**Background**

A robotics laboratory that builds its own test equipment studies balance in running machines. Its present rig hangs on a boom and cannot fall sideways. The laboratory needs a one-legged hopping robot that balances in all directions and carries its own power.

**Goals**

- Hop repeatedly on a hard, level floor, and take a fall of 0.1 m without striking a hard stop.
- Take 150 N straight up on the foot.
- Land with the foot up to 60 mm to any side of the hip, and bring it there from the centre within 0.15 s.
- Run for 20 minutes on one charge.

**Constraints**

- Two robots a year. Bought parts, materials and outside work should stay under EUR 4,000 a robot, tooling included.
- At most 2.5 kg, ready to run.
- Standing with the leg extended, it fits a case 250 mm square and 450 mm high, wiring included and overhead lines left out.
- Every circuit stays under 60 V DC, fully charged.
- It carries the laboratory's control computer: 83 × 58 mm, M3 mounting holes 76 × 52 mm apart, 5 V at 4 A.
- The laboratory's chargers take three-cell lithium-polymer packs with four-pole balance plugs.
- One hand switch stops all drives and leaves the computer running.
- A slack safety line from the ceiling catches the robot in longer falls, and a slack USB lead logs data. Both need a place to attach.
- Indoors, dry, 15 to 30 °C.

---

**What a 0.1 m fall asks**

The robot lands at √(2 × 9.81 × 0.1) = 1.4 m/s, and a hop of that height lasts 0.29 s in the air. I allow 2.26 kg in all, of which an estimated 0.26 kg is the shank, the part that stops with the foot. The leg must therefore catch about 2.0 kg.

**Design decisions**

1. **Springs carry the landing, and a voice coil beside them makes up the losses.**
   - A geared screw loses. With a 5 mm lead it would have to turn at 1.4 / 0.005 = 280 rev/s and reverse at every hop.
   - A coil alone loses too. It gives 17 N at its peak, and stopping the fall evenly over 50 mm takes 59 N.

2. **The stroke is 52 mm.**
   - The fall puts in 2.0 × 9.81 × 0.152 = 2.98 J.
   - Two springs of 0.94 N/mm, preloaded by 5 mm, store 0.94 × (57² − 5²) / 1000 = 3.03 J and end at 107 N together.
   - A 30 mm stroke with the same preload force would end near 161 N, over the foot's 150 N.
   - Each spring is 1.3 mm wire, 12.5 mm outside, with 22 active turns. At 54 N its stress is 1.16 × 8 × 54 × 11.2 / (π × 1.3³) = 810 MPa, so it must be shot-peened.

3. **The coil sits in the middle, between two guide rods that carry the springs.**
   - The rods are 8 mm hardened shafts, 75 mm apart. Each runs in two ball bushes that span 36.5 mm.
   - The winding has 0.35 mm of air on each side, so the seats in yoke and foot bar are bored after printing.
   - The steel housing and magnet stay with the thigh. Of the motor, only the winding and its bobbin move with the foot.
   - At full stroke the rods' collars pass the hip's screw heads with 1.5 mm to spare.

4. **Four packs in series drive the coil.**
   - Fully charged they reach 4 × 12.6 = 50.4 V. A fifth pack would make 63 V.
   - 44.4 V over 7.8 Ω is 5.7 A. From 10 mm of stroke on the coil gives 3.2 N/A, which covers the 17 N peak while the winding is cool. At 100 °C it has 10.3 Ω and gives 14 N.
   - Stopping the shank at landing costs ½ × 0.26 × 1.4² = 0.25 J, and picking it up again at lift-off costs a further share. A full push returns about 0.8 J, hot about 0.6 J.
   - The winding sheds about 11 W at 100 °C, which allows 3.4 N lasting. A thermistor opens the bridge at 100 °C.

5. **Both hip axes cross at one point.**
   - Two smart servos, 2.3 N m at stall and 0.75 N m lasting, are joined by sheet frames.
   - The mass above the leg is centred an estimated 44 mm over the axes. The deepest stance asks 107 N × 0.044 m = 4.7 N m times the sine of the hip's angle. That is 1.6 N m at 20°, or 1.9 N m with the coil pushing too, which the servos can give only for moments.
   - Servos stacked end to end would set one axis 50.6 mm lower. The same landing would then ask 3.5 N m, beyond stall.
   - The cost aim rules out precision gearboxes, so the controller must land within 20°.

6. **Each fork holds a servo horn on one side and a ball-bearing idler on the other.**
   - The roll fork's arms stand 26 mm in front of the leg and 60 mm behind it. Of 150 N, the front idler takes 150 × 60 / 86 = 105 N.
   - The pitch servo's shaft and its idler take 75 N each.
   - The pitch fork is 67.5 mm deep and 46 mm wide inside, too deep to fold as one U. It is two halves under a 3 mm plate.

7. **The packs stand round the tray, not on top of it.**
   - Seven packs laid flat on the lid would sit 30 mm higher. That lifts the centre of mass by about 16 mm and asks 2.2 N m at 20°, which is practically stall.
   - One pack feeds the servos and two feed the computer.
   - Two packs stand in front and one behind, so the tray sits 5 mm to the rear to balance over the pitch axis.
   - Each pack's balance plug feeds a monitor of its own, which clings to the strap round the packs and sounds when any cell falls to 3.3 V. The rails' voltage alone would not show a weak cell: the coil's rail ends a run at 12 × 3.5 = 42 V, which eleven cells at 3.64 V still give with the twelfth at 2 V.
   - The seven monitors weigh 63 g. In a fall they add 0.063 × 9.81 × 0.152 = 0.09 J, which leaves the springs 0.05 J to spare.

8. **Both ends of the stroke are cushioned.**
   - A 4 mm rubber ring ends compression. Rubber cushions under the rods' collars end extension.
   - I estimate the lift-off jerk of a 55 mm hop at 250 N, and 410 N with aged rubber. A 0.1 m hop on aged rubber may reach 410 × √(100 / 55) = 553 N, over the 500 N for which the yoke is laid out. This stays open: the cushions must become thicker or the yoke stronger.
   - At 500 N its 6 mm lip over the housing's shoulder sees a shear of 500 / (π × 31.8 × 6) = 0.8 MPa on average; bending and fatigue at the lip's root have yet to be worked out.

**Leads across a swinging hip**

- Leads to the leg leave through the tray's floor, are tied to posts there, and hang past the hip in loops with slack. The servo leads are clipped to the hip block.
- The coil's leads are bonded into a groove in the foot bar, under the bump ring.
- The coil rail has a plug of its own size, so it cannot mate with a 12 V lead.
- The two-pole stop switch cuts coil and servos. The computer has its own rail.

**Making two a year**

- **Tray, fork brace:** PETG filament prints. The EUR 4,000 aim leaves no room for a tray mould at this number. The tray prints floor down, without support. The brace lies on its front wall, so the pull between the fork's arms runs along the layers.
- **Hip pad, handle:** sintered PA12.
- **Yoke, foot bar, encoder band, strip mast:** resin prints. The seats of yoke and foot bar come out small and are bored.
- **Forks, frames, plate:** 5052 aluminium, laser-cut, bent where needed, and anodised.
- **Idlers, horn spacers, collars:** turned 6061 aluminium.
- **Idler stubs, core pin:** 303 stainless steel. The pin must be non-magnetic.
- **Housing, pole piece:** turned free-cutting steel, which carries the flux, nickel-plated.
- **Bobbin:** turned phenolic laminate, which does not conduct.
- **Lid:** laser-cut acrylic.
- **Foot:** natural rubber from a small two-part mould.
- **Cushions, bump ring:** cut from nitrile sheet.
- **Guide rods:** sawn from hardened shafting, grooved and tapped.
- **Springs:** coiled from spring steel. Their seats are laser-cut stainless steel.
- **Driver board:** FR4, etched and assembled.
- **Bought:** servos, packs, cell monitors, bearings, ball bushes, magnet, winding, encoder, computer, converter, plugs and straps.

**Assembly**

1. Press the core pin into the housing. Slide on magnet and pole piece and draw them home with the screw.
2. Bond the bushes into the yoke, slide it over the housing, and clamp it under the pitch fork.
3. Fit brace, heat probe, encoder band and encoder head.
4. Build the shank: bobbin, bump ring, rods, mast, springs.
5. Slide the shank into the thigh. Fit cushions, collars and clips, then push in the foot.
6. Join the servos with the frames, and fit idlers and horn spacers.
7. Screw hip pad and roll fork under the tray, hang the hip block in the fork, and hang the leg on the block.
8. Fit the boards, bring up the leads, plug and tie them. Close the lid, then add handle, packs, straps and cell monitors.

For charging, the packs come off once their monitors are unplugged and the straps undone. The foot prises out to reach the bobbin's screws.

**Check against the brief**

- **Repeated hops:** to be tested. At 0.1 m the shank's two impacts take about 0.5 J of the coil's 0.8 J, or of 0.6 J hot; friction and heat decide the rest.
- **0.1 m fall:** to be tested. It puts in 2.98 J against 3.03 J at the springs' nominal rate; softer springs, or more than 30 g over the estimated mass, need the coil to brake.
- **150 N on the foot:** springs and coil ask 124 N. The strength of the printed parts and the servos' shafts is to be tested. The servo's maker has to allow 75 N across the shaft, or the horn's side needs a bearing of its own.
- **Foot 60 mm to any side:** met by calculation. The floor touches below the centre of the foot's ball, 209 mm from the hip: 209 × sin 20° = 71 mm.
- **Within 0.15 s:** to be tested. 17° takes 0.06 s at 300°/s, which leaves 0.09 s to start and stop.
- **20 minutes:** to be tested. The servo pack gives 1.3 Ah × 0.8 / 2.6 A = 24 minutes at peak current, and the coil's packs last longer. Heat may end a run sooner.
- **Mass:** not shown. The estimated 2.26 kg is less than a tenth under the 2.5 kg limit, so all pieces and leads have to be weighed.
- **Size:** met within 250 mm square and 450 mm high: about 237 × 232 mm over wiring and cell monitors and 400 mm to the top of the USB coupling.
- **Under 60 V:** met in steady use, 50.4 V, but missed at plugging in: fresh packs may peak near an estimated 65 V for an instant, which is to be tested. Before release the driver board needs a soft start that charges its capacitors through a resistor, whichever plug is mated last, and those of the bridge each time the stop switch closes. Its resistors, the transistors that bridge them afterwards and the moment at which these close have to be worked out; the model has no soft start yet.
- **Computer, chargers, stop switch, overhead lines:** met by M3 inserts 76 × 52 mm apart and a 5 V, 5 A converter, three-cell packs with four-pole plugs, the two-pole switch and the USB coupling. The safety line ties to the handle, whose hold in a catch isn't shown: the line's slack and the jerk on the handle's screws have to be worked out.
- **Cost:** not costed. Hobby servos and packs, prints and bent sheet serve it. Parts, materials, outside work and tooling have to be priced against EUR 4,000 before release.
- **Indoors, dry, 15 to 30 °C:** to be tested at 30 °C, where the housing may warm by only 20 °C.

**Trade-offs and open risks**

- A fall over 0.1 m lands on the bump ring and overloads servo shafts and idler bearings. Only the safety line prevents that.
- The springs' fatigue safety is an estimated 1.27 at 46 mm of stroke and 1.13 at 52 mm. Routine hops should stay within 46 mm, a fall of about 77 mm.
- Beyond 29° in the deepest stance the servos stall, or beyond 25° with the coil pushing.
- The resin softens with heat, so a run ends when the housing reaches 50 °C.
- The packs have no protection boards, and their monitors sound but cut nothing off. If an alarm goes unheeded, a weak cell can be drained too deep and catch fire at its next charge. This risk stays open: packs that cut off at a weak cell must replace these before release. Until then the operator ends the run at the first alarm. After every run, alarm or not, the operator unplugs all packs, and the monitors too, since they draw on the cells.
- The encoder's beam position is to be checked against its data sheet.

design.py (build123d, millimetres) builds the pieces and their assembly, and ends with product, the parts list, where each made piece names the folder of its shop programs. Its other words: bodies: what moves as one, the first standing still; joins: how the copies of a body hold; joints: a tree, each at 0 in the pose drawn; stops: copies that meet at the end of a range; springs: their two ends; cables: drawn only; order: each copy with the way it comes from, and how far; show: about six seconds of the product at work; yearly: how many are made in a year; spec: the ratings, loads, sizes and flows of such a product; drives: what moves each axis; tools: tool points with their payload; balances: it walks, flies, swims or balances. Part 1 of 3:

FILE: design.py
"""One-legged hopping robot: a battery torso, a two-servo gimbal hip, and a leg whose voice coil works in parallel with two springs."""

from math import cos, radians, sin, sqrt

from build123d import *


# ---- Axes; heights are over the foot's tip, with the leg extended
HIP_Z = 228
HIP_SWING = 40
TORSO_LEAN = 4
STROKE = 52

# ---- Standard parts
CAP_HEAD = {2: (3.8, 2, 1.5), 2.5: (4.5, 2.5, 2), 3: (5.5, 3, 2.5)}  # ISO 4762: head across, head high, key
BUTTON_HEAD = {3: (5.7, 1.65, 2), 4: (7.6, 2.2, 2.5)}  # ISO 7380, likewise
NUT_AF, NUT_H = 5.5, 2.4  # ISO 4032 M3
WASHER_ID, WASHER_D, WASHER_T = 3.2, 7, 0.5  # ISO 7089 M3
INSERT_D, INSERT_L = {2: 3, 2.5: 3.5, 3: 4}, 4  # brass inserts; a heat-set one is drawn at the size of its hole, which its knurl melts into
CLIP_GROOVE_D, CLIP_D, CLIP_T, CLIP_GAP, CLIP_PLAY = 6, 12, 0.7, 5.2, 0.05  # E-clip DIN 6799
CLINCH_HOLE = 4.2
M2_CLEAR, M25_CLEAR, M3_CLEAR, M3_COUNTERBORE = 2.2, 2.7, 3.4, 6
NUT_POCKET_AF = 5.8
PRINT_PLAY, GLUE_GAP = 0.2, 0.05
BORED_PLAY = 0.04  # on the diameter, in the seats that centre the coil in its gap
LEAD_IN, EDGE = 0.5, 0.3

# ---- Foot and foot bar
FOOT_D, FOOT_H = 38, 18
FOOT_RING_D, FOOT_RING_ID, FOOT_RING_H = 28, 21, 4
FOOT_STRETCH, FOOT_PRESS, FOOT_BARB = 1, 0.08, 0.4  # the ring is stretched over the groove's inner wall and squeezed by its outer one
BAR_T, BAR_W = 12, 14
BAR_TOP = FOOT_H + BAR_T
NOSE_W, NOSE_REACH = 23, 30
PINCH_X, PINCH_SLIT, PINCH_SINK = 45.5, 1, 2
BOBBIN_SCREW_X, BOBBIN_SCREW_Z = 5, 4
LEAD_GROOVE_W, LEAD_GROOVE_H, LEAD_ANGLE = 5, 3.5, -35

# ---- Guide rods, bushes, springs and collars
ROD_X, ROD_D, ROD_L = 37.5, 8, 156
ROD_SEAT, ROD_SCREW_SINK, ROD_TAP_DEPTH, ROD_DRILL_DEPTH = 8, 1.8, 5.5, 7.5
BUSH_D, BUSH_L, LOWER_BUSH_SEAT, UPPER_BUSH_SEAT = 15, 17, 12, 14.5  # ball bush LM8SUU
SEAT_D, SEAT_ID, SEAT_T = 14, 8.4, 0.5
SPRING_D, SPRING_WIRE, SPRING_TURNS = 12.5, 1.3, 22
SPRING_PRELOAD = 5
CUSHION_D, CUSHION_ID, CUSHION_T = 15, 9, 5
COLLAR_D, COLLAR_H, COLLAR_SLIT = 18, 9, 1.2
COLLAR_SCREW_R, COLLAR_SEAT, COLLAR_NOTCH_R, COLLAR_HOLE = 6.5, 3, 3, 3.2

# ---- Voice coil
HOUSING_Z, HOUSING_D, HOUSING_L = 86, 31.8, 76
HOUSING_BORE, HOUSING_DEPTH = 25.5, 66
NECK_D, NECK_H, PILOT_D, PILOT_H = 24, 6, 8, 1.5
LIP_PRESS = 0.03  # the yoke's lip stands so much over the neck, and the fork clamps it on the housing's shoulder
LIP_T = NECK_H + LIP_PRESS
LIP_R = 1.5  # at the lip's root; the housing's shoulder is chamfered by as much
HOUSING_TAP_DEPTH, HOUSING_DRILL_DEPTH = 6, 7.5
MAGNET_D, MAGNET_ID, MAGNET_L = 19, 6.1, 50
POLE_L = HOUSING_DEPTH - MAGNET_L
POLE_SINK_D, POLE_SINK = 8.5, 2.5
CORE_D, CORE_L, CORE_SEAT, CORE_FIT = 6, 70, 7, 0.02  # the pin is so much over its reamed hole in the housing, and under that in the pole piece
CORE_DRILL_D, CORE_TAP_DEPTH, CORE_DRILL_DEPTH = 5.8, 9, 11.5
BOBBIN_ID, BOBBIN_D, BOBBIN_L = 19.7, 21.3, 65
FLANGE_D, FLANGE_T = 22, 2
BOBBIN_PILOT_D, BOBBIN_PILOT_H = 18, 4
WINDING_D, WINDING_L = 24.8, 64
THERMISTOR_D, THERMISTOR_L, LEAD_R = 1.3, 2, 11.7  # under the winding's end, between its two leads
BUMP_D, BUMP_ID = 32, 26
BUMP_T = HOUSING_Z - BAR_TOP - STROKE

# ---- Yoke
YOKE_Z, BOSS_D, BOSS_H, WEB_T = 129, 21, 29, 10
SLEEVE_D, WEB_BLEND = 38, 3
THIGH_TOP = HOUSING_Z + HOUSING_L
LOOP_D, LOOP_Y, LOOP_WALL, LOOP_H = 54, -8, 3.5, 13
SET_SCREW_Z = 148
GUARD_X, GUARD_T = 11.5, 1.6
WINDOW_W, WINDOW_H = 4.5, 13
LUG_H, KEY_PLAY = 1.5, 0.1
BUSH_SHOULDER_D = 11
LOWER_BUSH_Z, UPPER_BUSH_Z = YOKE_Z + LOWER_BUSH_SEAT - BUSH_L, YOKE_Z + BOSS_H - UPPER_BUSH_SEAT
SPRING_Z = BAR_TOP + SEAT_T
SPRING_L = LOWER_BUSH_Z - SEAT_T - SPRING_Z
COLLAR_Z = UPPER_BUSH_Z + BUSH_L + CUSHION_T
ROD_Z, CLIP_Z = BAR_TOP - ROD_SEAT, COLLAR_Z + COLLAR_H
ROD_GROOVE_TOP = CLIP_Z + CLIP_T - ROD_Z

# ---- Stroke encoder
MAST_X, MAST_W, MAST_T, MAST_H = 2, 6, 5, 113
MAST_FOOT_X, MAST_FOOT_H = -10, 6
MAST_FENCE = 0.6
TONGUE_W, TONGUE_H = 8, 12
MAST_SCREW_X, MAST_SCREW_Z = 6, (3.5, 8.5)
STRIP_Y, STRIP_W, STRIP_T = -23, 15, 0.2
BAND_Z, BAND_D, BAND_H, BAND_SLIT = 87, 37, 29, 1.5
PAD_Y, PAD_X, PAD_H, EAR_Y = -19, -26, 36, 6.5
KEY_POST_W, KEY_W, KEY_H = 12, 6, 3
BAND_SCREW_X, BAND_SCREW_Z, BAND_SEAT_Y = -21.5, (6, 21), (-14, 3.5)
HEAD_Z, HEAD_SCREW_X, HEAD_LEFT, HEAD_HOLE_DEPTH = 108, -11.5, -27, 4.6
HEAD_SCREW_PITCH, HEAD_EAR, HEAD_W, HEAD_H, HEAD_T, HEAD_BASE_T, HEAD_GAP = 20.8, 5.9, 15.2, 11.7, 10, 3, 1.8  # optical module of the EM1 size
HEAD_FLOOR, HEAD_BEAM, HEAD_NOSE = 1.6, 3.7, 8  # from the EM1's screw line to its slot's floor, its beam and its slot's mouth
TRACK_MIDDLE = 1.5  # the strip's lines, 3 long, run in from its free edge
STRIP_X = HEAD_SCREW_X + HEAD_BEAM - TRACK_MIDDLE
HEAT_SENSOR_AT = (-23, PAD_Y, 121)
PROBE_W, PROBE_L, PROBE_T, PROBE_Z, PROBE_ANGLE, PROBE_ROOM = 4, 12, 0.5, 107, 205, 0.5
SHRINK_D, SHRINK_ID, SHRINK_L = 4, 3.2, 10  # sleeves on the two bundles that enter the yoke's loop

# ---- Hip servos, MX-28 size; the shaft's axis is the origin
SERVO_W, SERVO_TOP, SERVO_BOTTOM = 35.6, 12.5, -38.1
SERVO_FLANGE, SERVO_FACE, SERVO_FLANGE_T, SERVO_WAIST = 16, 17.8, 4, 30
SERVO_COVER_W, SERVO_COVER_TOP, SERVO_COVER_BOTTOM = 19, 5, -30
SIDE_HOLE_X, SIDE_HOLE_Z = 15, (4, -18)
END_HOLE_X, END_HOLE_Z = 8.5, (9.5, -35.1)
SERVO_SOCKET_Z, SERVO_SOCKET_OFFSET = -27, 4
HORN_D, HORN_PCD, HORN_HOLES, HORN_GAP, HORN_FACE = 22, 16, 8, 0.5, 21  # the plain horn that comes on the servo
HORN_T = HORN_FACE - SERVO_FACE - HORN_GAP
HORN_HUB_D, HORN_HUB_H = 8, 2
SPACER_T, SPACER_BORE, HUB_D = 2, 8.1, 10
ARM_FACE = HORN_FACE + SPACER_T
IDLER_STACK = ARM_FACE - SERVO_FACE
IDLER_T = IDLER_STACK - HORN_GAP
BEARING_ID, BEARING_D, BEARING_W, BEARING_PRESS = 6, 10, 3, 0.005  # ball bearing MR106, pressed against the idler's lip
BEARING_SEAT, IDLER_LIP_D, STUB_FLANGE_D, STUB_BORE = 3.5, 8.2, 7.4, 3.1
STUB_L = HORN_GAP + BEARING_SEAT

# ---- Cross frames and forks
FRAME_T, FRAME_GAP, FRAME_EAR = 1.5, 0.5, 9.3
FRAME_WEB = SERVO_W / 2 + FRAME_GAP + FRAME_T
FRONT_FRAME_BOTTOM = -21.5
REAR_FRAME_TOP, REAR_FRAME_BOTTOM = 13, -38.6
ROLL_SERVO_Y = FRAME_WEB + SERVO_FLANGE
FORK_T, FORK_W, FORK_TIP, FORK_NOTCH, FORK_CORNER = 2, 24, 3.5, 10.2, 2
LUG_GAP = FORK_W + 4 * KEY_PLAY
FORK_SCREW_ANGLES = (0, 45, 90, 135, 180)
PITCH_SPAN, PITCH_REACH = 2 * ARM_FACE, HIP_Z - THIGH_TOP
FORK_SEAM = 0.5  # the U is deeper than it is wide, so it is two halves
PLATE_L, PLATE_W, PLATE_T = 36, 19, 3
PERF_D, PERF_Y, PERF_FIRST, PERF_PITCH, PERF_ROWS = 4, 6, 15, 7, 5
ROLL_FRONT, ROLL_REAR = -FRAME_WEB - IDLER_STACK, ROLL_SERVO_Y + ARM_FACE
ROLL_SPAN, ROLL_MID, ROLL_REACH = ROLL_REAR - ROLL_FRONT, (ROLL_FRONT + ROLL_REAR) / 2, 28
ROLL_WINDOW_L, ROLL_WINDOW_W, ROLL_WINDOW_Z = 14, 4.5, 16
HIP_SCREW_X, HIP_SCREW_Y = 6.5, 34
BRACE_H, BRACE_WALL, BRACE_EAR_T, BRACE_EAR_L, BRACE_NOTCH = 18, 2, 4.5, 23, 14
BRACE_SCREW_DROP = 54
HIP_PAD_W, HIP_PAD_L, HIP_PAD_T, HIP_PAD_LIP = 32, 92, 9, 1.5
PEG_D, PEG_H, PEG_Y = 6, 2, 24
PEG_SLOT_L, HIP_PAD_HOLE = 7, 4  # one peg in a hole and one in a slot locate the pad, and its screws pass freely
P_CLIP_W, P_CLIP_T = 5, 0.4
LEAD_CLIP, LOOP_CLIP = (2, 6), (4, 7)  # bore, and from screw to bore: for one bus lead and for both

# ---- Torso; heights are over the tray's underside
TRAY_RISE = ROLL_REACH + HIP_PAD_T
TRAY_SHIFT = 5  # to the rear, which balances the torso over the pitch axis
PAD_MID = ROLL_MID - TRAY_SHIFT
TRAY_W, TRAY_H, TRAY_WALL, TRAY_FLOOR = 144, 36, 2, 4
LEDGE_W, LEDGE_T, POST_W = 16, 2, 7
LID_T, LID_SCREW, LID_WINDOW = 3, 65, (92, 114)
STANDOFF_L, STANDOFF_TAP_DEPTH = 30, 8
BOSS_OD, BOARD_Z, COMPUTER_Z, HIP_BOSS_H = 8, 9, 15, 7  # the computer stands high, so that its plugs pass over the other boards
BOSS_ROOT_D, COLUMN_RELIEF_Z = 16, 15
WIRE_SLOT_L, WIRE_SLOT_W, WIRE_SLOT_Y = 68, 10, -61  # passes the JST VH and PH plugs
WIRE_HOLE_D, WIRE_HOLE_AT = 12, (-62, -47)  # passes a servo plug and the encoder's plugs
BUS_HOLE_AT, WIRE_EDGE = (-28, 2), 0.8
TIE_POST_D, TIE_POST_H, TIE_REACH, TIE_Z, TIE_W, TIE_T = 5, 13, 10, 8, 2.5, 1
SPARE_HOLES = [(x, y) for x in (-56, 56) for y in (-24, 8)] + [(x, y) for x in (-37, 37) for y in (-4, 26)]
PACK_L, PACK_T, PACK_H, PACK_GAP, PACK_R = 70, 21, 34, 2, 3
GRIP_L, GRIP_H, GRIP_T = 60, 25, 1.5  # hook-and-loop pad behind each pack
PACK_BACK = TRAY_W / 2 + GRIP_T
PACK_OUT, PACK_FRONT, PACK_ALONG = PACK_BACK + PACK_T / 2, PACK_BACK + PACK_T, (PACK_L + PACK_GAP) / 2
STRAP_W, STRAP_T, STRAP_Z = 25, 1.5, 4
STRAP_END = (-64, -8)
MONITOR_L, MONITOR_T, MONITOR_SOCKET, MONITOR_PLUG_X = 40, 12, 4, 7  # as high as the rim strap, which they cling to
MONITOR_AT = [(0, 2), (-22, 1)] + 5 * [(0, 1)]  # along each pack from its middle, and the layers of strap behind; the second stands clear of the cross strap
CROSS_X, CROSS_W, CROSS_SLOT_Y, CROSS_SLOT_W = 44, 16, -67.5, 3
ADAPTER_L, ADAPTER_W, ADAPTER_H = 36, 16, 11
FOAM_T = 1
HANDLE_TOP, HANDLE_SPAN, HANDLE_H, HANDLE_T, HANDLE_W = 106, 134, 40, 8, 14
HANDLE_FOOT, HANDLE_SCREW_Y = (14, 32, 4), 11.5
SWITCH_AT, SWITCH_HOLE, SWITCH_TABS = (57, 38), (12.9, 19.2), (-7.5, -2.5, 2.5, 7.5)
COMPUTER_AT, COMPUTER_SIZE, COMPUTER_HOLES = (0, 39), (83, 58), (76, 52)
DRIVER_AT, DRIVER_SIZE, DRIVER_HOLES = (8, -34), (104, 44), (95, 35)
DRIVER_SOCKETS = {"supply": (45, 1), "switch": (32, 16), "coil": (31, -16), "thermistor": (1, -17), "encoder": (-37, -17), "heat": (-25, -17),
                  "coil volts": (-15, -17), "computer volts": (-7, -17), "usb": (-52, -2)}
NANO_USB_Z = 7.5
USB_SHELL, USB_SHELL_L, USB_DEPTH, USB_BODY, USB_RELIEF = (12, 4.5), 12, 9, (16, 8, 18), 5  # USB type A
ANGLED_BODY, ANGLED_REACH, ANGLED_LEAD_Z = (16, 7, 10), 11, 6
USB_PORT_X, USB_PORT_Z, USB_PORT_Y = (-6, 11), (5.3, 13.8), -28.5
IMU_AT, IMU_SIZE, IMU_HOLES, IMU_USB_Z = (6, 0), (40, 18), (20, 0), 3  # the chip and its two screws lie on the tray's centre line
CONVERTER_AT, CONVERTER_SIZE, CONVERTER_HOLES = (-55, 38), (22, 42), (0, 34)
PCB_T, PCB_HOLE, PCB_CORNER, SCREW_KEEP_OUT = 1.6, 3.2, 2, 7.5
XT60, XT30 = (24, 16, 8, 3.6), (20, 10.2, 5.2, 2.5)  # mated pairs: long, wide, thick, and each pole off the middle
FUSE_L, FUSE_D = 24, 9
COMBINER_AT, COMBINER_SIZE, COMBINER_PARTS_H = (-61, -36), (16, 26), 2.7
HEAVY, POWER, COIL, DATA, SIGNAL, FINE, CORD = 2.8, 2, 1.3, 2.4, 1.1, 0.6, 2  # leads, over their insulation
COMBINER_LEADS = {"front": (HEAVY, -6, -11), "outlet": (POWER, -1.5, 1.5), "rear": (HEAVY, 11, 6)}  # lead, and y of plus and minus
WRAP_W, WRAP_H, WRAP_R, WRAP_END, WRAP_NECK = 28, 5.5, 1.5, -10, 15  # the combiner's sleeve
WRAP_TIE_X = (-4, 10.5)  # over the board and over its leads
SERVICE_TIE_AT = (56, -34)
SENSOR_SIZE = (28, 14)

UP = (Align.CENTER, Align.CENTER, Align.MIN)
DOWN = (Align.CENTER, Align.CENTER, Align.MAX)
SIDES = (-1, 1)


def polar(radius, angle):
    return radius * cos(radians(angle)), radius * sin(radians(angle))


def grid(centre, pitch):
    """The corners of a hole pattern; two points where one pitch is zero."""
    return sorted({(centre[0] + i * pitch[0] / 2, centre[1] + j * pitch[1] / 2) for i in SIDES for j in SIDES})


def across(y):
    """A sketch plane at y, seen from the front: it extrudes toward the front."""
    return Plane.XZ.offset(-y)


def circles(part, diameter, z):
    return [e for e in part.edges().filter_by(GeomType.CIRCLE) if abs(2 * e.radius - diameter) < 0.01 and abs(e.arc_center.Z - z) < 0.01 and abs(e.normal().Z) > 0.99]


HORN_HOLE_AT = [polar(HORN_PCD / 2, 360 / HORN_HOLES * k) for k in range(HORN_HOLES)]
HOUSING_HOLE_AT = HORN_HOLE_AT[1::2]
FORK_HOLE_AT = [polar(HORN_PCD / 2, -a) for a in FORK_SCREW_ANGLES]
SIDE_HOLE_AT = [(s * SIDE_HOLE_X, z) for s in SIDES for z in SIDE_HOLE_Z]
END_HOLE_AT = [(s * END_HOLE_X, z) for s in SIDES for z in END_HOLE_Z]
HIP_SCREW_AT = grid((0, PAD_MID), (2 * HIP_SCREW_X, 2 * HIP_SCREW_Y))
LID_SCREW_AT = grid((0, 0), (2 * LID_SCREW, 2 * LID_SCREW))
HANDLE_SCREW_AT = grid((0, 0), (2 * LID_SCREW, 2 * HANDLE_SCREW_Y))
WRAP_TIE_AT = [(COMBINER_AT[0] + x, COMBINER_AT[1]) for x in WRAP_TIE_X]
LID_TIE_HOLE_AT = [hole for at in WRAP_TIE_AT for hole in grid(at, (0, WRAP_W + 2 * TIE_T))] + grid(SERVICE_TIE_AT, (0, 2 * DATA + 2 * TIE_T))
# x, y and height of each board's bosses
BOARD_SCREW_AT = [(x, y, COMPUTER_Z) for x, y in grid(COMPUTER_AT, COMPUTER_HOLES)] + [(x, y, BOARD_Z) for x, y in grid(DRIVER_AT, DRIVER_HOLES) + grid((0, 0), IMU_HOLES) + grid(CONVERTER_AT, CONVERTER_HOLES)]
# x and y of each bundle where it leaves the tray, and the side on which its post stands
TIE_AT = [(s * (WIRE_SLOT_L - WIRE_SLOT_W) / 2, WIRE_SLOT_Y, s) for s in SIDES] + [(*WIRE_HOLE_AT, 1), (*BUS_HOLE_AT, -1)]
# x, y and turn of each pack: front left, front right, left front, left rear, right front, right rear, rear
PACK_AT = [(s * PACK_ALONG, -PACK_OUT, 0) for s in SIDES] + [(s * PACK_OUT, t * PACK_ALONG, s * 90) for s in SIDES for t in SIDES] + [(0, PACK_OUT, 180)]


# ================================================================ shank
def make_foot():
    """Rubber dome with a ring that is pushed into the bar, and prised out to reach the bobbin's screws; the origin is the middle of its flat."""
    with BuildPart() as foot:
        with Locations((0, 0, FOOT_D / 2 - FOOT_H)):
            Sphere(FOOT_D / 2)
        split(bisect_by=Plane.XY, keep=Keep.BOTTOM)
        with BuildSketch():
            Circle((FOOT_RING_D + FOOT_PRESS) / 2)
            Circle((FOOT_RING_ID - FOOT_STRETCH) / 2, mode=Mode.SUBTRACT)
        extrude(amount=FOOT_RING_H)
        chamfer(foot.edges().group_by(Axis.Z)[-1], LEAD_IN)
    return foot.part


def make_foot_bar():
    """Carries foot, bobbin and mast, and pinches a rod at each end; the seats of rods and bobbin are bored in one set-up."""
    with BuildPart() as bar:
        with BuildSketch() as plan:
            Circle(FOOT_D / 2)
            Rectangle(2 * PINCH_X, BAR_W)
            Rectangle(NOSE_W, NOSE_REACH, align=(Align.CENTER, Align.MAX))
            fillet([v for v in plan.vertices() if abs(abs(v.Y) - BAR_W / 2) < 0.01 and abs(v.X) < FOOT_D / 2], 10)
            fillet([v for v in plan.vertices() if abs(abs(v.X) - NOSE_W / 2) < 0.01 and v.Y < 0], 2)
        extrude(amount=BAR_T)
        ends = [(s * PINCH_X, BAR_T / 2) for s in SIDES]
        with BuildSketch(Plane.XZ):
            with Locations(*ends):
                Circle(BAR_T / 2)
        extrude(amount=BAR_W / 2, both=True)
        # seats of rods, bobbin, foot and mast
        with Locations(*[(s * ROD_X, 0, BAR_T) for s in SIDES]):
            CounterBoreHole(M3_CLEAR / 2, ROD_D / 2, ROD_SEAT)
        with Locations(*[(s * ROD_X, 0, 0) for s in SIDES]):
            Cylinder(M3_COUNTERBORE / 2, ROD_SCREW_SINK, align=UP, mode=Mode.SUBTRACT)
        with Locations((0, 0, BAR_T)):
            Cylinder(BOBBIN_PILOT_D / 2, BOBBIN_PILOT_H, align=DOWN, mode=Mode.SUBTRACT)
        # groove for the foot's ring, with a barb that bites into it
        inner, outer, barb, top = FOOT_RING_ID / 2, FOOT_RING_D / 2, FOOT_RING_H / 2, FOOT_RING_H + FOOT_STRETCH
        with BuildSketch(Plane.XZ):
            Polygon((inner, LEAD_IN), (inner - LEAD_IN, 0), (outer + LEAD_IN, 0), (outer, LEAD_IN), (outer, barb / 2), (outer - FOOT_BARB, barb), (outer, barb), (outer, top), (inner, top), align=None)
        revolve(mode=Mode.SUBTRACT)
        chamfer(circles(bar, ROD_D, BAR_T) + circles(bar, BOBBIN_PILOT_D, BAR_T), LEAD_IN)
        # the coil's leads are bonded into a groove, which takes them out under the bump ring
        with Locations(Location((0, 0, BAR_T), (0, 0, LEAD_ANGLE))):
            Box(FOOT_D, LEAD_GROOVE_W, LEAD_GROOVE_H, align=(Align.MIN, Align.CENTER, Align.MAX), mode=Mode.SUBTRACT)
        with Locations((MAST_X + TONGUE_W / 2, STRIP_Y - MAST_T / 2 + PRINT_PLAY, BAR_T)):
            Box(TONGUE_W + PRINT_PLAY * 2, MAST_T + PRINT_PLAY * 2, BAR_T, align=DOWN, mode=Mode.SUBTRACT)
        with Locations(*[Location((s * BOBBIN_SCREW_X, 0, 0), (180, 0, 0)) for s in SIDES]):
            CounterBoreHole(M3_CLEAR / 2, M3_COUNTERBORE / 2, BOBBIN_SCREW_Z)
        with BuildSketch(across(STRIP_Y - MAST_T)):
            with Locations(*[(MAST_SCREW_X, z) for z in MAST_SCREW_Z]):
                Circle(M2_CLEAR / 2)
        extrude(amount=NOSE_REACH, mode=Mode.SUBTRACT)
        # pinch clamps
        with Locations(*[(s * (ROD_X + BAR_T), 0, 0) for s in SIDES]):
            Box(2 * BAR_T, PINCH_SLIT, BAR_T, align=UP, mode=Mode.SUBTRACT)
        with Locations(across(-BAR_W / 2)):
            with Locations(*ends):
                CounterBoreHole(M3_CLEAR / 2, M3_COUNTERBORE / 2, PINCH_SINK)
        with BuildSketch(across(BAR_W / 2)):
            with Locations(*ends):
                RegularPolygon(NUT_POCKET_AF / 2, 6, major_radius=False)
        extrude(amount=NUT_H + PRINT_PLAY, mode=Mode.SUBTRACT)
    return bar.part


def make_guide_rod():
    """A screw in its lower end and a clip over the collar take the jerk of lift-off, and give both rods the same length."""
    with BuildPart() as rod:
        Cylinder(ROD_D / 2, ROD_L, align=UP)
        chamfer(rod.edges().filter_by(GeomType.CIRCLE), LEAD_IN)
        with BuildSketch(Plane.XY.offset(ROD_GROOVE_TOP)):
            Circle(ROD_D / 2)
            Circle(CLIP_GROOVE_D / 2, mode=Mode.SUBTRACT)
        extrude(amount=-CLIP_T - CLIP_PLAY, mode=Mode.SUBTRACT)
        Cylinder(3 / 2, ROD_TAP_DEPTH, align=UP, mode=Mode.SUBTRACT)
        Cylinder(2.5 / 2, ROD_DRILL_DEPTH, align=UP, mode=Mode.SUBTRACT)
    return rod.part


def make_bobbin():
    """Non-conducting coil former; the winding overhangs its flange, and its leads leave downward. The origin is the flange's underside."""
    with BuildPart() as bobbin:
        Cylinder((BOBBIN_PILOT_D - BORED_PLAY) / 2, BOBBIN_PILOT_H, align=DOWN)
        Cylinder(FLANGE_D / 2, FLANGE_T, align=UP)
        with BuildSketch(Plane.XY.offset(FLANGE_T)):
            Circle(BOBBIN_D / 2)
            Circle(BOBBIN_ID / 2, mode=Mode.SUBTRACT)
        extrude(amount=BOBBIN_L)
        chamfer(circles(bobbin, BOBBIN_PILOT_D - BORED_PLAY, -BOBBIN_PILOT_H), LEAD_IN)
        with Locations(*[(s * BOBBIN_SCREW_X, 0, FLANGE_T) for s in SIDES]):
            Hole(3 / 2, FLANGE_T + BOBBIN_PILOT_H)
    return bobbin.part


def ring(outside, inside, height):
    with BuildPart() as tube:
        with BuildSketch():
            Circle(outside / 2)
            Circle(inside / 2, mode=Mode.SUBTRACT)
        extrude(amount=height)
    return tube.part


def make_winding():
    """Four layers of 155 turns; the wire is 0.41 over its bond coat, so they build 1.64 at most and are 63.6 long."""
    return ring(WINDING_D, BOBBIN_D + 0.1, WINDING_L)


def make_thermistor():
    with BuildPart() as bead:
        Cylinder(THERMISTOR_D / 2, THERMISTOR_L, align=DOWN)
        fillet(circles(bead, THERMISTOR_D, -THERMISTOR_L), EDGE)
    return bead.part


def make_bump_ring():
    """Stands on the foot bar and ends the compression; it bears 1 kN before the bobbin's floor reaches the pole piece."""
    return ring(BUMP_D, BUMP_ID, BUMP_T)


def make_spring():
    return ring(SPRING_D, SPRING_D - 2 * SPRING_WIRE, SPRING_L)


def make_spring_seat():
    return ring(SEAT_D, SEAT_ID, SEAT_T)


def make_cushion():
    """50 Shore A, with room to bulge toward the rod. The pair takes up the shank's 0.16 J at lift-off in 1.5 mm, with 250 N; 410 N if cold or aged."""
    return ring(CUSHION_D, CUSHION_ID, CUSHION_T)


def make_collar():
    """Slit clamp collar; the slit is on +X and the screw enters from -Y."""
    with BuildPart() as collar:
        with BuildSketch():
            Circle(COLLAR_D / 2)
            Circle(ROD_D / 2, mode=Mode.SUBTRACT)
        extrude(amount=COLLAR_H)
        chamfer(collar.edges().filter_by(GeomType.CIRCLE), EDGE)
        Box(COLLAR_D, COLLAR_SLIT, COLLAR_H, align=(Align.MIN, Align.CENTER, Align.MIN), mode=Mode.SUBTRACT)
        with BuildSketch(across(-COLLAR_SEAT)):
            SlotCenterPoint((COLLAR_SCREW_R + COLLAR_NOTCH_R, COLLAR_H / 2), (COLLAR_SCREW_R, COLLAR_H / 2), 2 * COLLAR_NOTCH_R)
        extrude(amount=COLLAR_D, mode=Mode.SUBTRACT)
        for diameter, way in ((COLLAR_HOLE, 1), (3, -1)):
            with BuildSketch(Plane.XZ):
                with Locations((COLLAR_SCREW_R, COLLAR_H / 2)):
                    Circle(diameter / 2)
            extrude(amount=way * COLLAR_D, mode=Mode.SUBTRACT)
    return collar.part


def make_strip_mast():
    """Holds the encoder strip by its edge, which is bonded against a fence; the origin is level with the foot bar's top, at the strip."""
    with BuildPart() as mast:
        with BuildSketch(Plane.XZ) as side:
            corner = (Align.MIN, Align.MIN)
            with Locations((MAST_X, 0)):
                Rectangle(MAST_W, MAST_H, align=corner)
                Rectangle(TONGUE_W, TONGUE_H, align=(Align.MIN, Align.MAX))
            with Locations((MAST_FOOT_X, 0)):
                Rectangle(MAST_X - MAST_FOOT_X, MAST_FOOT_H, align=corner)
            fillet([v for v in side.vertices() if abs(v.Y - MAST_FOOT_H) < 0.01], 2.5)
            chamfer(side.vertices().group_by(Axis.Y)[0] + side.vertices().group_by(Axis.Y)[-1], LEAD_IN)
            with Locations(*[(MAST_SCREW_X, z - BAR_T) for z in MAST_SCREW_Z]):
                Circle(INSERT_D[2] / 2 + GLUE_GAP, mode=Mode.SUBTRACT)
        extrude(amount=MAST_T)
        with Locations((STRIP_X + STRIP_W, 0, 0)):
            Box(MAST_X + MAST_W - STRIP_X - STRIP_W, MAST_FENCE, MAST_H - 1, align=(Align.MIN, Align.MIN, Align.MIN))
    return mast.part


def make_encoder_strip():
    with BuildPart() as strip:
        Box(STRIP_W, STRIP_T, MAST_H - 1, align=(Align.MIN, Align.MIN, Align.MIN))
    return strip.part


# ================================================================ thigh
def make_magnet_housing():
    """Steel cup that closes the magnetic circuit; the origin is its mouth."""
    with BuildPart() as cup:
        Cylinder(HOUSING_D / 2, HOUSING_L - NECK_H, align=UP)
        Cylinder(NECK_D / 2, HOUSING_L, align=UP)
        Cylinder(PILOT_D / 2, HOUSING_L + PILOT_H, align=UP)
        Cylinder(HOUSING_BORE / 2, HOUSING_DEPTH, align=UP, mode=Mode.SUBTRACT)
        # the core pin stops on the step at the end of its reamed seat
        Cylinder(CORE_D / 2, HOUSING_DEPTH + CORE_SEAT, align=UP, mode=Mode.SUBTRACT)
        Cylinder(CORE_DRILL_D / 2, HOUSING_DEPTH + CORE_SEAT + LEAD_IN, align=UP, mode=Mode.SUBTRACT)
        chamfer(circles(cup, CORE_D, HOUSING_DEPTH), EDGE)
        chamfer(circles(cup, HOUSING_D, 0) + circles(cup, HOUSING_BORE, 0) + circles(cup, NECK_D, HOUSING_L) + circles(cup, PILOT_D, HOUSING_L + PILOT_H), LEAD_IN)
        chamfer(circles(cup, HOUSING_D, HOUSING_L - NECK_H), LIP_R)
        with Locations(*[(x, y, HOUSING_L) for x, y in HOUSING_HOLE_AT]):
            Hole(3 / 2, HOUSING_TAP_DEPTH)
            Hole(2.5 / 2, HOUSING_DRILL_DEPTH)
    return cup.part


def make_core_pin():
    """Non-magnetic pin in the housing's floor: it leads magnet and pole piece down the bore, and keeps them in its middle. The origin is its free end."""
    with BuildPart() as pin:
        Cylinder((CORE_D - CORE_FIT) / 2, CORE_L, align=UP)
        with Locations((0, 0, CORE_L)):
            Cylinder((CORE_D + CORE_FIT) / 2, CORE_SEAT, align=DOWN)
        chamfer(circles(pin, CORE_D - CORE_FIT, 0) + circles(pin, CORE_D + CORE_FIT, CORE_L), EDGE)
        Cylinder(4 / 2, CORE_TAP_DEPTH, align=UP, mode=Mode.SUBTRACT)
        Cylinder(3.3 / 2, CORE_DRILL_DEPTH, align=UP, mode=Mode.SUBTRACT)
    return pin.part


def make_magnet():
    with BuildPart() as magnet:
        Cylinder(MAGNET_D / 2, MAGNET_L, align=UP)
        Hole(MAGNET_ID / 2)
        chamfer(magnet.edges().filter_by(GeomType.CIRCLE), EDGE)
    return magnet.part


def make_pole_piece():
    """A sunk screw in the core pin draws it against the magnet."""
    with BuildPart() as pole:
        Cylinder(MAGNET_D / 2, POLE_L, align=UP)
        with Locations(Location((0, 0, 0), (180, 0, 0))):
            CounterBoreHole(CORE_D / 2, POLE_SINK_D / 2, POLE_SINK)
        chamfer(circles(pole, MAGNET_D, 0) + circles(pole, MAGNET_D, POLE_L) + circles(pole, CORE_D, POLE_L), LEAD_IN)
    return pole.part


def make_yoke():
    """Sleeve for the housing, a boss for each rod's bushes, and a loop round mast and wires; the seats of housing and bushes are bored, and both faces of the lip milled."""
    height, sleeve_bore, bush_bore = THIGH_TOP - YOKE_Z, HOUSING_D + BORED_PLAY, BUSH_D + BORED_PLAY
    with BuildPart() as yoke:
        with BuildSketch() as plan:
            Circle(SLEEVE_D / 2)
            Rectangle(2 * ROD_X, WEB_T)
            with Locations(*[(s * ROD_X, 0) for s in SIDES]):
                Circle(BOSS_D / 2)
            fillet([v for v in plan.vertices() if abs(abs(v.Y) - WEB_T / 2) < 0.01], 4)
        extrude(amount=height)
        # bosses and webs are lower than the sleeve, and blend into it
        with BuildSketch(Plane.XZ):
            with Locations((SLEEVE_D / 2, BOSS_H)):
                RectangleRounded(2 * ROD_X, BOSS_H, WEB_BLEND, align=(Align.MIN, Align.MIN))
        revolve(mode=Mode.SUBTRACT)
        with BuildSketch() as loop:
            with Locations((0, LOOP_Y)):
                Circle(LOOP_D / 2)
            Rectangle(2 * ROD_X, BOSS_D)
            fillet([v for v in loop.vertices() if abs(v.Y + BOSS_D / 2) < 0.01 and abs(v.X) < ROD_X - 1], 8)
            with Locations((0, LOOP_Y)):
                Circle(LOOP_D / 2 - LOOP_WALL, mode=Mode.SUBTRACT)
            Rectangle(2 * ROD_X, LOOP_D, align=(Align.CENTER, Align.MIN), mode=Mode.SUBTRACT)
            # two guards keep the wires off strip and mast; the coil's leads slide behind the right one
            with Locations(*[(s * GUARD_X, LOOP_Y) for s in SIDES]):
                Rectangle(GUARD_T, LOOP_D / 2 - LOOP_WALL, align=(Align.CENTER, Align.MAX))
        extrude(amount=LOOP_H)
        with BuildSketch(Plane.XZ):
            with Locations((0, SET_SCREW_Z - YOKE_Z)):
                Circle(INSERT_D[3])
        extrude(amount=HOUSING_D / 2 + PRINT_PLAY / 2 + INSERT_L)
        # housing's seat, under a lip that the webs run into: it carries the jerk of lift-off
        Cylinder(sleeve_bore / 2, height - LIP_T, align=UP, mode=Mode.SUBTRACT)
        fillet(circles(yoke, sleeve_bore, height - LIP_T), LIP_R)
        Cylinder((NECK_D + 2 * PRINT_PLAY) / 2, height, align=UP, mode=Mode.SUBTRACT)
        # each bush is bonded against a shoulder
        with Locations(*[(s * ROD_X, 0, BOSS_H) for s in SIDES]):
            CounterBoreHole(BUSH_SHOULDER_D / 2, bush_bore / 2, UPPER_BUSH_SEAT)
        with Locations(*[(s * ROD_X, 0, 0) for s in SIDES]):
            Cylinder(bush_bore / 2, LOWER_BUSH_SEAT, align=UP, mode=Mode.SUBTRACT)
        chamfer(circles(yoke, bush_bore, 0) + circles(yoke, bush_bore, BOSS_H) + circles(yoke, sleeve_bore, 0) + circles(yoke, SLEEVE_D, height), LEAD_IN)
        with BuildSketch(across(-BUSH_D / 2 + 1)):
            with Locations(*[(s * ROD_X, BOSS_H / 2) for s in SIDES]):
                SlotOverall(WINDOW_H, WINDOW_W, rotation=90)
        extrude(amount=BOSS_D / 2, mode=Mode.SUBTRACT)
        # two lugs clock the yoke on the fork's web, and a notch clocks the encoder band on the yoke
        with BuildSketch(Plane.XY.offset(height)):
            Circle(SLEEVE_D / 2 - LEAD_IN)
            Rectangle(SLEEVE_D, LUG_GAP, mode=Mode.SUBTRACT)
        extrude(amount=LUG_H)
        chamfer(yoke.edges().group_by(Axis.Z)[-1].filter_by(GeomType.LINE), LEAD_IN)
        Box(KEY_W + 2 * KEY_PLAY, SLEEVE_D, KEY_H + LEAD_IN, align=(Align.CENTER, Align.MIN, Align.MIN), mode=Mode.SUBTRACT)
        with BuildSketch(Plane.XZ):
            with Locations((0, SET_SCREW_Z - YOKE_Z)):
                Circle(INSERT_D[3] / 2 + GLUE_GAP)
        extrude(amount=SLEEVE_D / 2 + 2, mode=Mode.SUBTRACT)
    return yoke.part


def make_ball_bush():
    with BuildPart() as bush:
        Cylinder(BUSH_D / 2, BUSH_L, align=UP)
        chamfer(bush.edges().filter_by(GeomType.CIRCLE), EDGE)
        with BuildSketch(Plane.XY.offset(2.8), Plane.XY.offset(BUSH_L - 3.9)):
            Circle(BUSH_D / 2)
            Circle(BUSH_D / 2 - 0.35, mode=Mode.SUBTRACT)
        extrude(amount=1.1, mode=Mode.SUBTRACT)
        Hole(ROD_D / 2 + 0.02)
    return bush.part


def make_encoder_band():
    """Slit band that clamps on the housing, with a pad for the encoder head; a post at its back butts on the yoke and is keyed into it."""
    with BuildPart() as band:
        with BuildSketch():
            Circle(BAND_D / 2)
            with Locations((PAD_X, PAD_Y)):
                Rectangle(-PAD_X, -PAD_Y, align=(Align.MIN, Align.MIN))
                Rectangle(-PAD_X / 2, EAR_Y - PAD_Y, align=(Align.MIN, Align.MIN))
        extrude(amount=BAND_H)
        with Locations((PAD_X, PAD_Y, 0)):
            Box(HEAD_SCREW_X + 4 - PAD_X, 7, PAD_H, align=(Align.MIN, Align.MIN, Align.MIN))
        Cylinder(HOUSING_D / 2, BAND_H, align=UP, mode=Mode.SUBTRACT)
        with Locations((0, 0, BAND_H)):
            Cone(HOUSING_D / 2, HOUSING_D / 2 + LEAD_IN, PAD_H - BAND_H, align=UP, mode=Mode.SUBTRACT)
        with BuildSketch(Plane.XZ) as post:
            Rectangle(KEY_POST_W, YOKE_Z - BAND_Z, align=(Align.CENTER, Align.MIN))
            Rectangle(KEY_W, YOKE_Z - BAND_Z + KEY_H, align=(Align.CENTER, Align.MIN))
            chamfer(post.vertices().group_by(Axis.Y)[-1], LEAD_IN)
        add(extrude(amount=-BAND_D, mode=Mode.PRIVATE) & ring(BAND_D, HOUSING_D + PRINT_PLAY, HOUSING_L))
        Box(-PAD_X, BAND_SLIT, BAND_H, align=(Align.MAX, Align.CENTER, Align.MIN), mode=Mode.SUBTRACT)
        # a recess in the bore passes over the heat probe, and keeps the air off it
        with Locations(Location((0, 0, PROBE_Z - PROBE_ROOM - BAND_Z), (0, 0, PROBE_ANGLE))):
            Box(HOUSING_D / 2 + PROBE_T + PROBE_ROOM, PROBE_W + 4 * PROBE_ROOM, PROBE_L, align=(Align.MIN, Align.CENTER, Align.MIN), mode=Mode.SUBTRACT)
        with Locations(across(PAD_Y)):
            with Locations(*[(HEAD_SCREW_X, HEAD_Z - BAND_Z + s * HEAD_SCREW_PITCH / 2) for s in SIDES]):
                Hole(INSERT_D[2.5] / 2 + GLUE_GAP, HEAD_HOLE_DEPTH)
        # the upper screw enters from behind, since the head covers its front
        for z, side, head_y, nut_y in zip(BAND_SCREW_Z, SIDES, BAND_SEAT_Y, reversed(BAND_SEAT_Y)):
            for y, diameter, both in ((0, M3_CLEAR, True), (head_y, M3_COUNTERBORE, False)):
                with BuildSketch(across(y)):
                    with Locations((BAND_SCREW_X, z)):
                        Circle(diameter / 2)
                extrude(amount=side * PAD_Y, both=both, mode=Mode.SUBTRACT)
            with BuildSketch(across(nut_y)):
                with Locations((BAND_SCREW_X, z)):
                    RegularPolygon(NUT_POCKET_AF / 2, 6, major_radius=False, rotation=30)
            extrude(amount=-side * PAD_Y, mode=Mode.SUBTRACT)
    return band.part


def make_encoder_head():
    """Optical module with its plug; the screws pass behind the slot, so their heads stay clear of the strip. The origin is on its mounting face, level with its middle."""
    with BuildPart() as head:
        with BuildSketch(Plane.XZ):
            with Locations((HEAD_SCREW_X, 0)):
                SlotCenterToCenter(HEAD_SCREW_PITCH, HEAD_EAR, rotation=90)
            with Locations((HEAD_SCREW_X + HEAD_NOSE, 0)):
                RectangleRounded(HEAD_W, HEAD_H, 1, align=(Align.MAX, Align.CENTER))
        extrude(amount=HEAD_T)
        with Locations((HEAD_LEFT, -HEAD_T / 2, 0)):
            Box(HEAD_SCREW_X - HEAD_LEFT, HEAD_T - 2, HEAD_H - 1, align=(Align.MIN, Align.CENTER, Align.CENTER))
        with BuildSketch(Plane.XZ):
            with Locations(*[(HEAD_SCREW_X, s * HEAD_SCREW_PITCH / 2) for s in SIDES]):
                Circle(M25_CLEAR / 2)
        extrude(amount=HEAD_T, mode=Mode.SUBTRACT)
        with Locations((HEAD_SCREW_X + HEAD_FLOOR, -HEAD_BASE_T, 0)):
            Box(HEAD_W, HEAD_GAP, 2 * HEAD_SCREW_PITCH, align=(Align.MIN, Align.MAX, Align.CENTER), mode=Mode.SUBTRACT)
    return head.part


def make_heat_sensor():
    """Reads the heat probe; the controller ends a run when the housing reaches 50 C, before the resin softens, or if the probe's lead breaks."""
    with BuildPart() as board:
        with BuildSketch():
            RectangleRounded(8, 10, 1)
        extrude(amount=1.2)
        Box(4, 5, 2.6, align=UP)
    return board.part


def make_heat_probe():
    """Film thermistor, bonded on the housing's steel with heat-conducting epoxy; it senses at its lower end. The origin is on the housing's axis."""
    with BuildPart() as probe:
        with BuildSketch():
            Circle(HOUSING_D / 2 + PROBE_T)
            Circle(HOUSING_D / 2, mode=Mode.SUBTRACT)
            Rectangle(HOUSING_D, PROBE_W, align=(Align.MIN, Align.CENTER), mode=Mode.INTERSECT)
        extrude(amount=PROBE_L)
    return probe.part


def make_lead_sleeve():
    return ring(SHRINK_D, SHRINK_ID, SHRINK_L)


def make_encoder_plug():
    """Inline plug pair in its sleeve."""
    with BuildPart() as plug:
        with BuildSketch():
            RectangleRounded(8, 5, 1.5)
        extrude(amount=9, both=True)
        chamfer(plug.faces().sort_by(Axis.Z)[0].edges(), 1.2)
    return plug.part


# ================================================================ hip
def channel(span, depth, thickness):
    """Section of a bent U, open toward +Y, with the outside of its web on the X axis; span is inside, the bend radius one thickness."""
    with BuildSketch() as section:
        Rectangle(span + 2 * thickness, depth, align=(Align.CENTER, Align.MIN))
        fillet(section.vertices().group_by(Axis.Y)[0], 2 * thickness)
        with BuildSketch(mode=Mode.SUBTRACT) as room:
            with Locations((0, thickness)):
                Rectangle(span, depth, align=(Align.CENTER, Align.MIN))
            fillet(room.vertices().group_by(Axis.Y)[0], thickness)
    return section.sketch


def fork_arm(reach):
    """An arm seen from the side, about the joint's axis: a notch that the hub of spacer or idler pilots in, and five screw holes."""
    with BuildSketch() as arm:
        with Locations((0, FORK_TIP)):
            Rectangle(FORK_W, reach + FORK_TIP, align=(Align.CENTER, Align.MAX))
        fillet(arm.vertices().group_by(Axis.Y)[-1], FORK_CORNER)
        SlotCenterPoint((0, FORK_TIP), (0, 0), FORK_NOTCH, mode=Mode.SUBTRACT)
        chamfer([v for v in arm.vertices().group_by(Axis.Y)[-1] if abs(v.X) < FORK_NOTCH], LEAD_IN)
        with Locations(*FORK_HOLE_AT):
            Circle(M2_CLEAR / 2, mode=Mode.SUBTRACT)
    return arm.sketch


def pitch_arm():
    with BuildSketch() as arm:
        add(fork_arm(PITCH_REACH))
        with Locations(*[(s * PERF_Y, -PERF_FIRST - k * PERF_PITCH) for s in SIDES for k in range(PERF_ROWS)]):
            Circle(PERF_D / 2, mode=Mode.SUBTRACT)
        with Locations(*[(s * PERF_Y, -BRACE_SCREW_DROP) for s in SIDES]):
            Circle(M3_CLEAR / 2, mode=Mode.SUBTRACT)
    return arm.sketch


def roll_arm():
    with BuildSketch() as arm:
        add(fork_arm(ROLL_REACH))
        with Locations((0, -ROLL_WINDOW_Z)):
            SlotOverall(ROLL_WINDOW_L, ROLL_WINDOW_W, mode=Mode.SUBTRACT)
    return arm.sketch


PITCH_WEB_HOLES = [(0, 0, PILOT_D + PRINT_PLAY)] + [(x, y, M3_CLEAR) for x, y in HOUSING_HOLE_AT]
ROLL_WEB_HOLES = [(y - PAD_MID, x, M3_CLEAR) for x, y in HIP_SCREW_AT]

def fork(span, reach, arm, web_holes):
    """The joint's axis is X; the web lies below it."""
    with BuildPart() as bracket:
        extrude(Plane.XZ * Pos(0, -reach) * channel(span, reach + FORK_TIP, FORK_T), amount=FORK_W / 2, both=True)
        extrude(Plane.YZ * arm, amount=span, both=True, mode=Mode.INTERSECT)
        for x, y, diameter in web_holes:
            with Locations((x, y, FORK_T - reach)):
                Hole(diameter / 2, FORK_T)
    return bracket.part


def make_pitch_fork_half():
    with BuildPart() as half:
        add(fork(PITCH_SPAN, PITCH_REACH, pitch_arm(), PITCH_WEB_HOLES))
        split(bisect_by=Plane.YZ.offset(FORK_SEAM / 2))
    return half.part


def make_fork_plate():
    """Clamps the webs of both halves on the housing, and stiffens them against the pitch servo's torque."""
    with BuildPart() as plate:
        with BuildSketch():
            RectangleRounded(PLATE_L, PLATE_W, FORK_CORNER)
            with Locations(*HOUSING_HOLE_AT):
                Circle(M3_CLEAR / 2, mode=Mode.SUBTRACT)
        extrude(amount=PLATE_T)
    return plate.part


def make_roll_fork():
    return fork(ROLL_SPAN, ROLL_REACH, roll_arm(), ROLL_WEB_HOLES)


def make_fork_brace():
    """Ties the pitch fork's arms at their root, and is open behind for the roll servo; the origin is on the fork's web."""
    with BuildPart() as brace:
        with BuildSketch(across(-FORK_W / 2)) as front:
            Rectangle(PITCH_SPAN, BRACE_H, align=(Align.CENTER, Align.MIN))
            chamfer(front.vertices().group_by(Axis.Y)[0], FORK_T)
            RectangleRounded(BRACE_NOTCH, 5, 2, mode=Mode.SUBTRACT)
        extrude(amount=-BRACE_EAR_L)
        with BuildSketch() as room:
            with Locations((0, BRACE_WALL - FORK_W / 2)):
                Rectangle(PITCH_SPAN - 2 * BRACE_EAR_T, FORK_W, align=(Align.CENTER, Align.MIN))
            fillet(room.vertices().group_by(Axis.Y)[0], 1.5)
        extrude(amount=BRACE_H, mode=Mode.SUBTRACT)
        with BuildSketch(Plane.YZ):
            with Locations(*[(s * PERF_Y, PITCH_REACH - FORK_T - BRACE_SCREW_DROP) for s in SIDES]):
                Circle(INSERT_D[3] / 2)
        extrude(amount=PITCH_SPAN / 2, both=True, mode=Mode.SUBTRACT)
    return brace.part


def cross_frame(top, bottom, web_cuts):
    """A U round one flank of the pitch servo, screwed to both its flanges; the origin is the outside of the web, level with the axes."""
    with BuildPart() as frame:
        extrude(Pos(0, 0, bottom) * channel(2 * SERVO_FLANGE, FRAME_EAR, FRAME_T), amount=top - bottom, dir=(0, 0, 1))
        with BuildSketch(Plane.YZ):
            with Locations(*[(FRAME_WEB - SIDE_HOLE_X, z) for z in SIDE_HOLE_Z]):
                Circle(M25_CLEAR / 2)
        extrude(amount=SERVO_W, both=True, mode=Mode.SUBTRACT)
        extrude(Plane.XZ * web_cuts, amount=FRAME_T, dir=(0, 1, 0), mode=Mode.SUBTRACT)
    return frame.part


def front_web_cuts():
    with BuildSketch() as cuts:
        Circle(CLINCH_HOLE / 2)
    return cuts.sketch


def rear_web_cuts():
    """A window for the roll servo's back cover, and four holes for its flange."""
    with BuildSketch() as cuts:
        with Locations((0, (SERVO_COVER_TOP + SERVO_COVER_BOTTOM) / 2)):
            RectangleRounded(SERVO_COVER_W + 2 * FRAME_GAP, SERVO_COVER_TOP - SERVO_COVER_BOTTOM + 2 * FRAME_GAP, 3)
        with Locations(*END_HOLE_AT):
            Circle(M25_CLEAR / 2)
    return cuts.sketch


def make_front_frame():
    return cross_frame(SERVO_TOP, FRONT_FRAME_BOTTOM, front_web_cuts())


def make_rear_frame():
    return cross_frame(REAR_FRAME_TOP, REAR_FRAME_BOTTOM, rear_web_cuts())


def make_servo_case():
    """The shaft is Z, the horn on +Z, and the motor hangs toward -Y."""
    middle, length = (SERVO_TOP + SERVO_BOTTOM) / 2, SERVO_TOP - SERVO_BOTTOM
    with BuildPart() as case:
        with BuildSketch() as outline:
            with Locations((0, middle)):
                Rectangle(SERVO_W, length)
            chamfer(outline.vertices(), 5)
        extrude(amount=SERVO_FLANGE, both=True)
        chamfer(case.faces().filter_by(Axis.Z).edges(), 1)
        # waist between the two mounting flanges
        with BuildSketch() as waist:
            with Locations((0, middle)):
                Rectangle(2 * SERVO_W, 2 * length)
            with Locations((0, middle + 1.5)):
                RectangleRounded(SERVO_WAIST, length - 7, 3, mode=Mode.SUBTRACT)
        extrude(amount=SERVO_FLANGE - SERVO_FLANGE_T, both=True, mode=Mode.SUBTRACT)
        # gear cover and back cover
        with BuildSketch():
            with Locations((0, (SERVO_COVER_TOP + SERVO_COVER_BOTTOM) / 2)):
                RectangleRounded(SERVO_COVER_W, SERVO_COVER_TOP - SERVO_COVER_BOTTOM, 3)
        extrude(amount=SERVO_FACE, both=True)
        Cylinder(SERVO_COVER_W / 2, SERVO_FACE, align=UP)
        with Locations((0, 0, SERVO_FACE)):
            Hole(3.05, 10)
        with Locations(Location((0, 0, -SERVO_FACE), (180, 0, 0))):
            Hole(3 / 2, 6)
        for side in (Plane.XY.offset(SERVO_FLANGE), Plane.XY.offset(-SERVO_FLANGE + 6)):
            with BuildSketch(side):
                with Locations(*SIDE_HOLE_AT, *END_HOLE_AT):
                    Circle(2.5 / 2)
            extrude(amount=-6, mode=Mode.SUBTRACT)
        # case bolts, and a bus socket in each flank
        with Locations(*[(s * 13, z, -SERVO_FLANGE) for s in SIDES for z in (-7, -29)]):
            Cylinder(2, 1, align=UP, mode=Mode.SUBTRACT)
        with Locations(*[(s * SERVO_WAIST / 2, SERVO_SOCKET_Z, SERVO_SOCKET_OFFSET) for s in SIDES]):
            Box(8, 10.2, 5.2, mode=Mode.SUBTRACT)
    return case.part


def make_servo_horn():
    """Output shaft and horn, in the case's coordinates."""
    with BuildPart() as horn:
        with Locations((0, 0, HORN_FACE)):
            Cylinder(HORN_D / 2, HORN_T, align=DOWN)
            Cylinder(HORN_HUB_D / 2, HORN_HUB_H, align=UP)
            Cylinder(3, HORN_FACE - SERVO_FACE + 10, align=DOWN)
        chamfer(circles(horn, HORN_D, HORN_FACE) + circles(horn, HORN_HUB_D, HORN_FACE + HORN_HUB_H), EDGE)
        with Locations(*[(x, y, HORN_FACE) for x, y in HORN_HOLE_AT]):
            Hole(2 / 2, HORN_T)
        with BuildSketch(Plane.XY.offset(HORN_FACE + HORN_HUB_H)):
            RegularPolygon(1, 6, major_radius=False)
        extrude(amount=-1.5, mode=Mode.SUBTRACT)
    return horn.part


def hubbed_disc(thickness):
    """A disc of the horn's size, with a hub that pilots in a fork's notch."""
    with BuildPart() as disc:
        Cylinder(HORN_D / 2, thickness, align=UP)
        Cylinder(HUB_D / 2, thickness + FORK_T, align=UP)
        chamfer(circles(disc, HORN_D, 0) + circles(disc, HORN_D, thickness) + circles(disc, HUB_D, thickness + FORK_T), EDGE)
    return disc.part


def make_horn_spacer():
    """Sits on the horn's hub and fills the fork; the origin is the horn's face."""
    with BuildPart() as spacer:
        add(hubbed_disc(SPACER_T))
        Hole(SPACER_BORE / 2)
        chamfer(circles(spacer, SPACER_BORE, 0), EDGE)
        with Locations(*[(x, y, SPACER_T) for x, y in HORN_HOLE_AT]):
            Hole(M2_CLEAR / 2)
    return spacer.part


def make_bus_plug():
    """Keyed three-pole servo plug; it enters along -Z."""
    with BuildPart() as plug:
        with BuildSketch() as outline:
            Rectangle(10, 5)
            chamfer(outline.vertices().group_by(Axis.Y)[0], 0.8)
        extrude(amount=6.5)
    return plug.part


def make_p_clip(bore, reach):
    """The origin is under its screw; the leads run along Y."""
    with BuildPart() as clip:
        with BuildSketch(Plane.XZ):
            with Locations((-P_CLIP_W / 2, 0)):
                Rectangle(P_CLIP_W / 2 + reach, 2 * P_CLIP_T, align=(Align.MIN, Align.MIN))
            with Locations((reach, P_CLIP_T + bore / 2)):
                Circle(bore / 2 + P_CLIP_T)
                Circle(bore / 2, mode=Mode.SUBTRACT)
        extrude(amount=P_CLIP_W / 2, both=True)
        Hole(M25_CLEAR / 2)
    return clip.part


def make_idler():
    """Free horn opposite a driven one; the origin is its inner face."""
    with BuildPart() as idler:
        add(hubbed_disc(IDLER_T))
        with Locations(Location((0, 0, 0), (180, 0, 0))):
            CounterBoreHole(IDLER_LIP_D / 2, (BEARING_D - BEARING_PRESS) / 2, BEARING_SEAT)
        chamfer(circles(idler, BEARING_D - BEARING_PRESS, 0), EDGE)
        with Locations(*[(x, y, IDLER_T) for x, y in HORN_HOLE_AT]):
            Hole(2 / 2)
    return idler.part


def make_idler_stub():
    """Axle of the idler's bearing."""
    with BuildPart() as stub:
        Cylinder(STUB_FLANGE_D / 2, STUB_L - BEARING_W, align=UP)
        Cylinder(BEARING_ID / 2, STUB_L, align=UP)
        chamfer(circles(stub, BEARING_ID, STUB_L), EDGE)
        Hole(STUB_BORE / 2)
    return stub.part


def make_bearing_inner():
    return ring(7.6, BEARING_ID, BEARING_W)


def make_bearing_outer():
    return ring(BEARING_D, 7.8, BEARING_W)


# ================================================================ torso
def make_hip_pad():
    """Spacer between roll fork and tray: a channel pilots the fork, two pegs the tray. The origin is on the fork's web."""
    with BuildPart() as pad:
        with BuildSketch(Plane.XY.offset(-HIP_PAD_LIP)):
            RectangleRounded(HIP_PAD_W, HIP_PAD_L, 5)
        extrude(amount=HIP_PAD_T + HIP_PAD_LIP)
        chamfer(pad.faces().sort_by(Axis.Z)[0].edges(), 1.5)
        Box(FORK_W + 2 * PRINT_PLAY, HIP_PAD_L, HIP_PAD_LIP, align=DOWN, mode=Mode.SUBTRACT)
        with Locations(*[(0, s * PEG_Y, HIP_PAD_T) for s in SIDES]):
            Cylinder(PEG_D / 2 - PRINT_PLAY, PEG_H, align=UP)
        chamfer(pad.edges().group_by(Axis.Z)[-1], LEAD_IN)
        with BuildSketch():
            RectangleRounded(HIP_PAD_W - 12, 2 * PEG_Y - 12, 4)
            with Locations(*[(x, y - PAD_MID) for x, y in HIP_SCREW_AT]):
                Circle(HIP_PAD_HOLE / 2)
        extrude(amount=HIP_PAD_T, mode=Mode.SUBTRACT)
    return pad.part
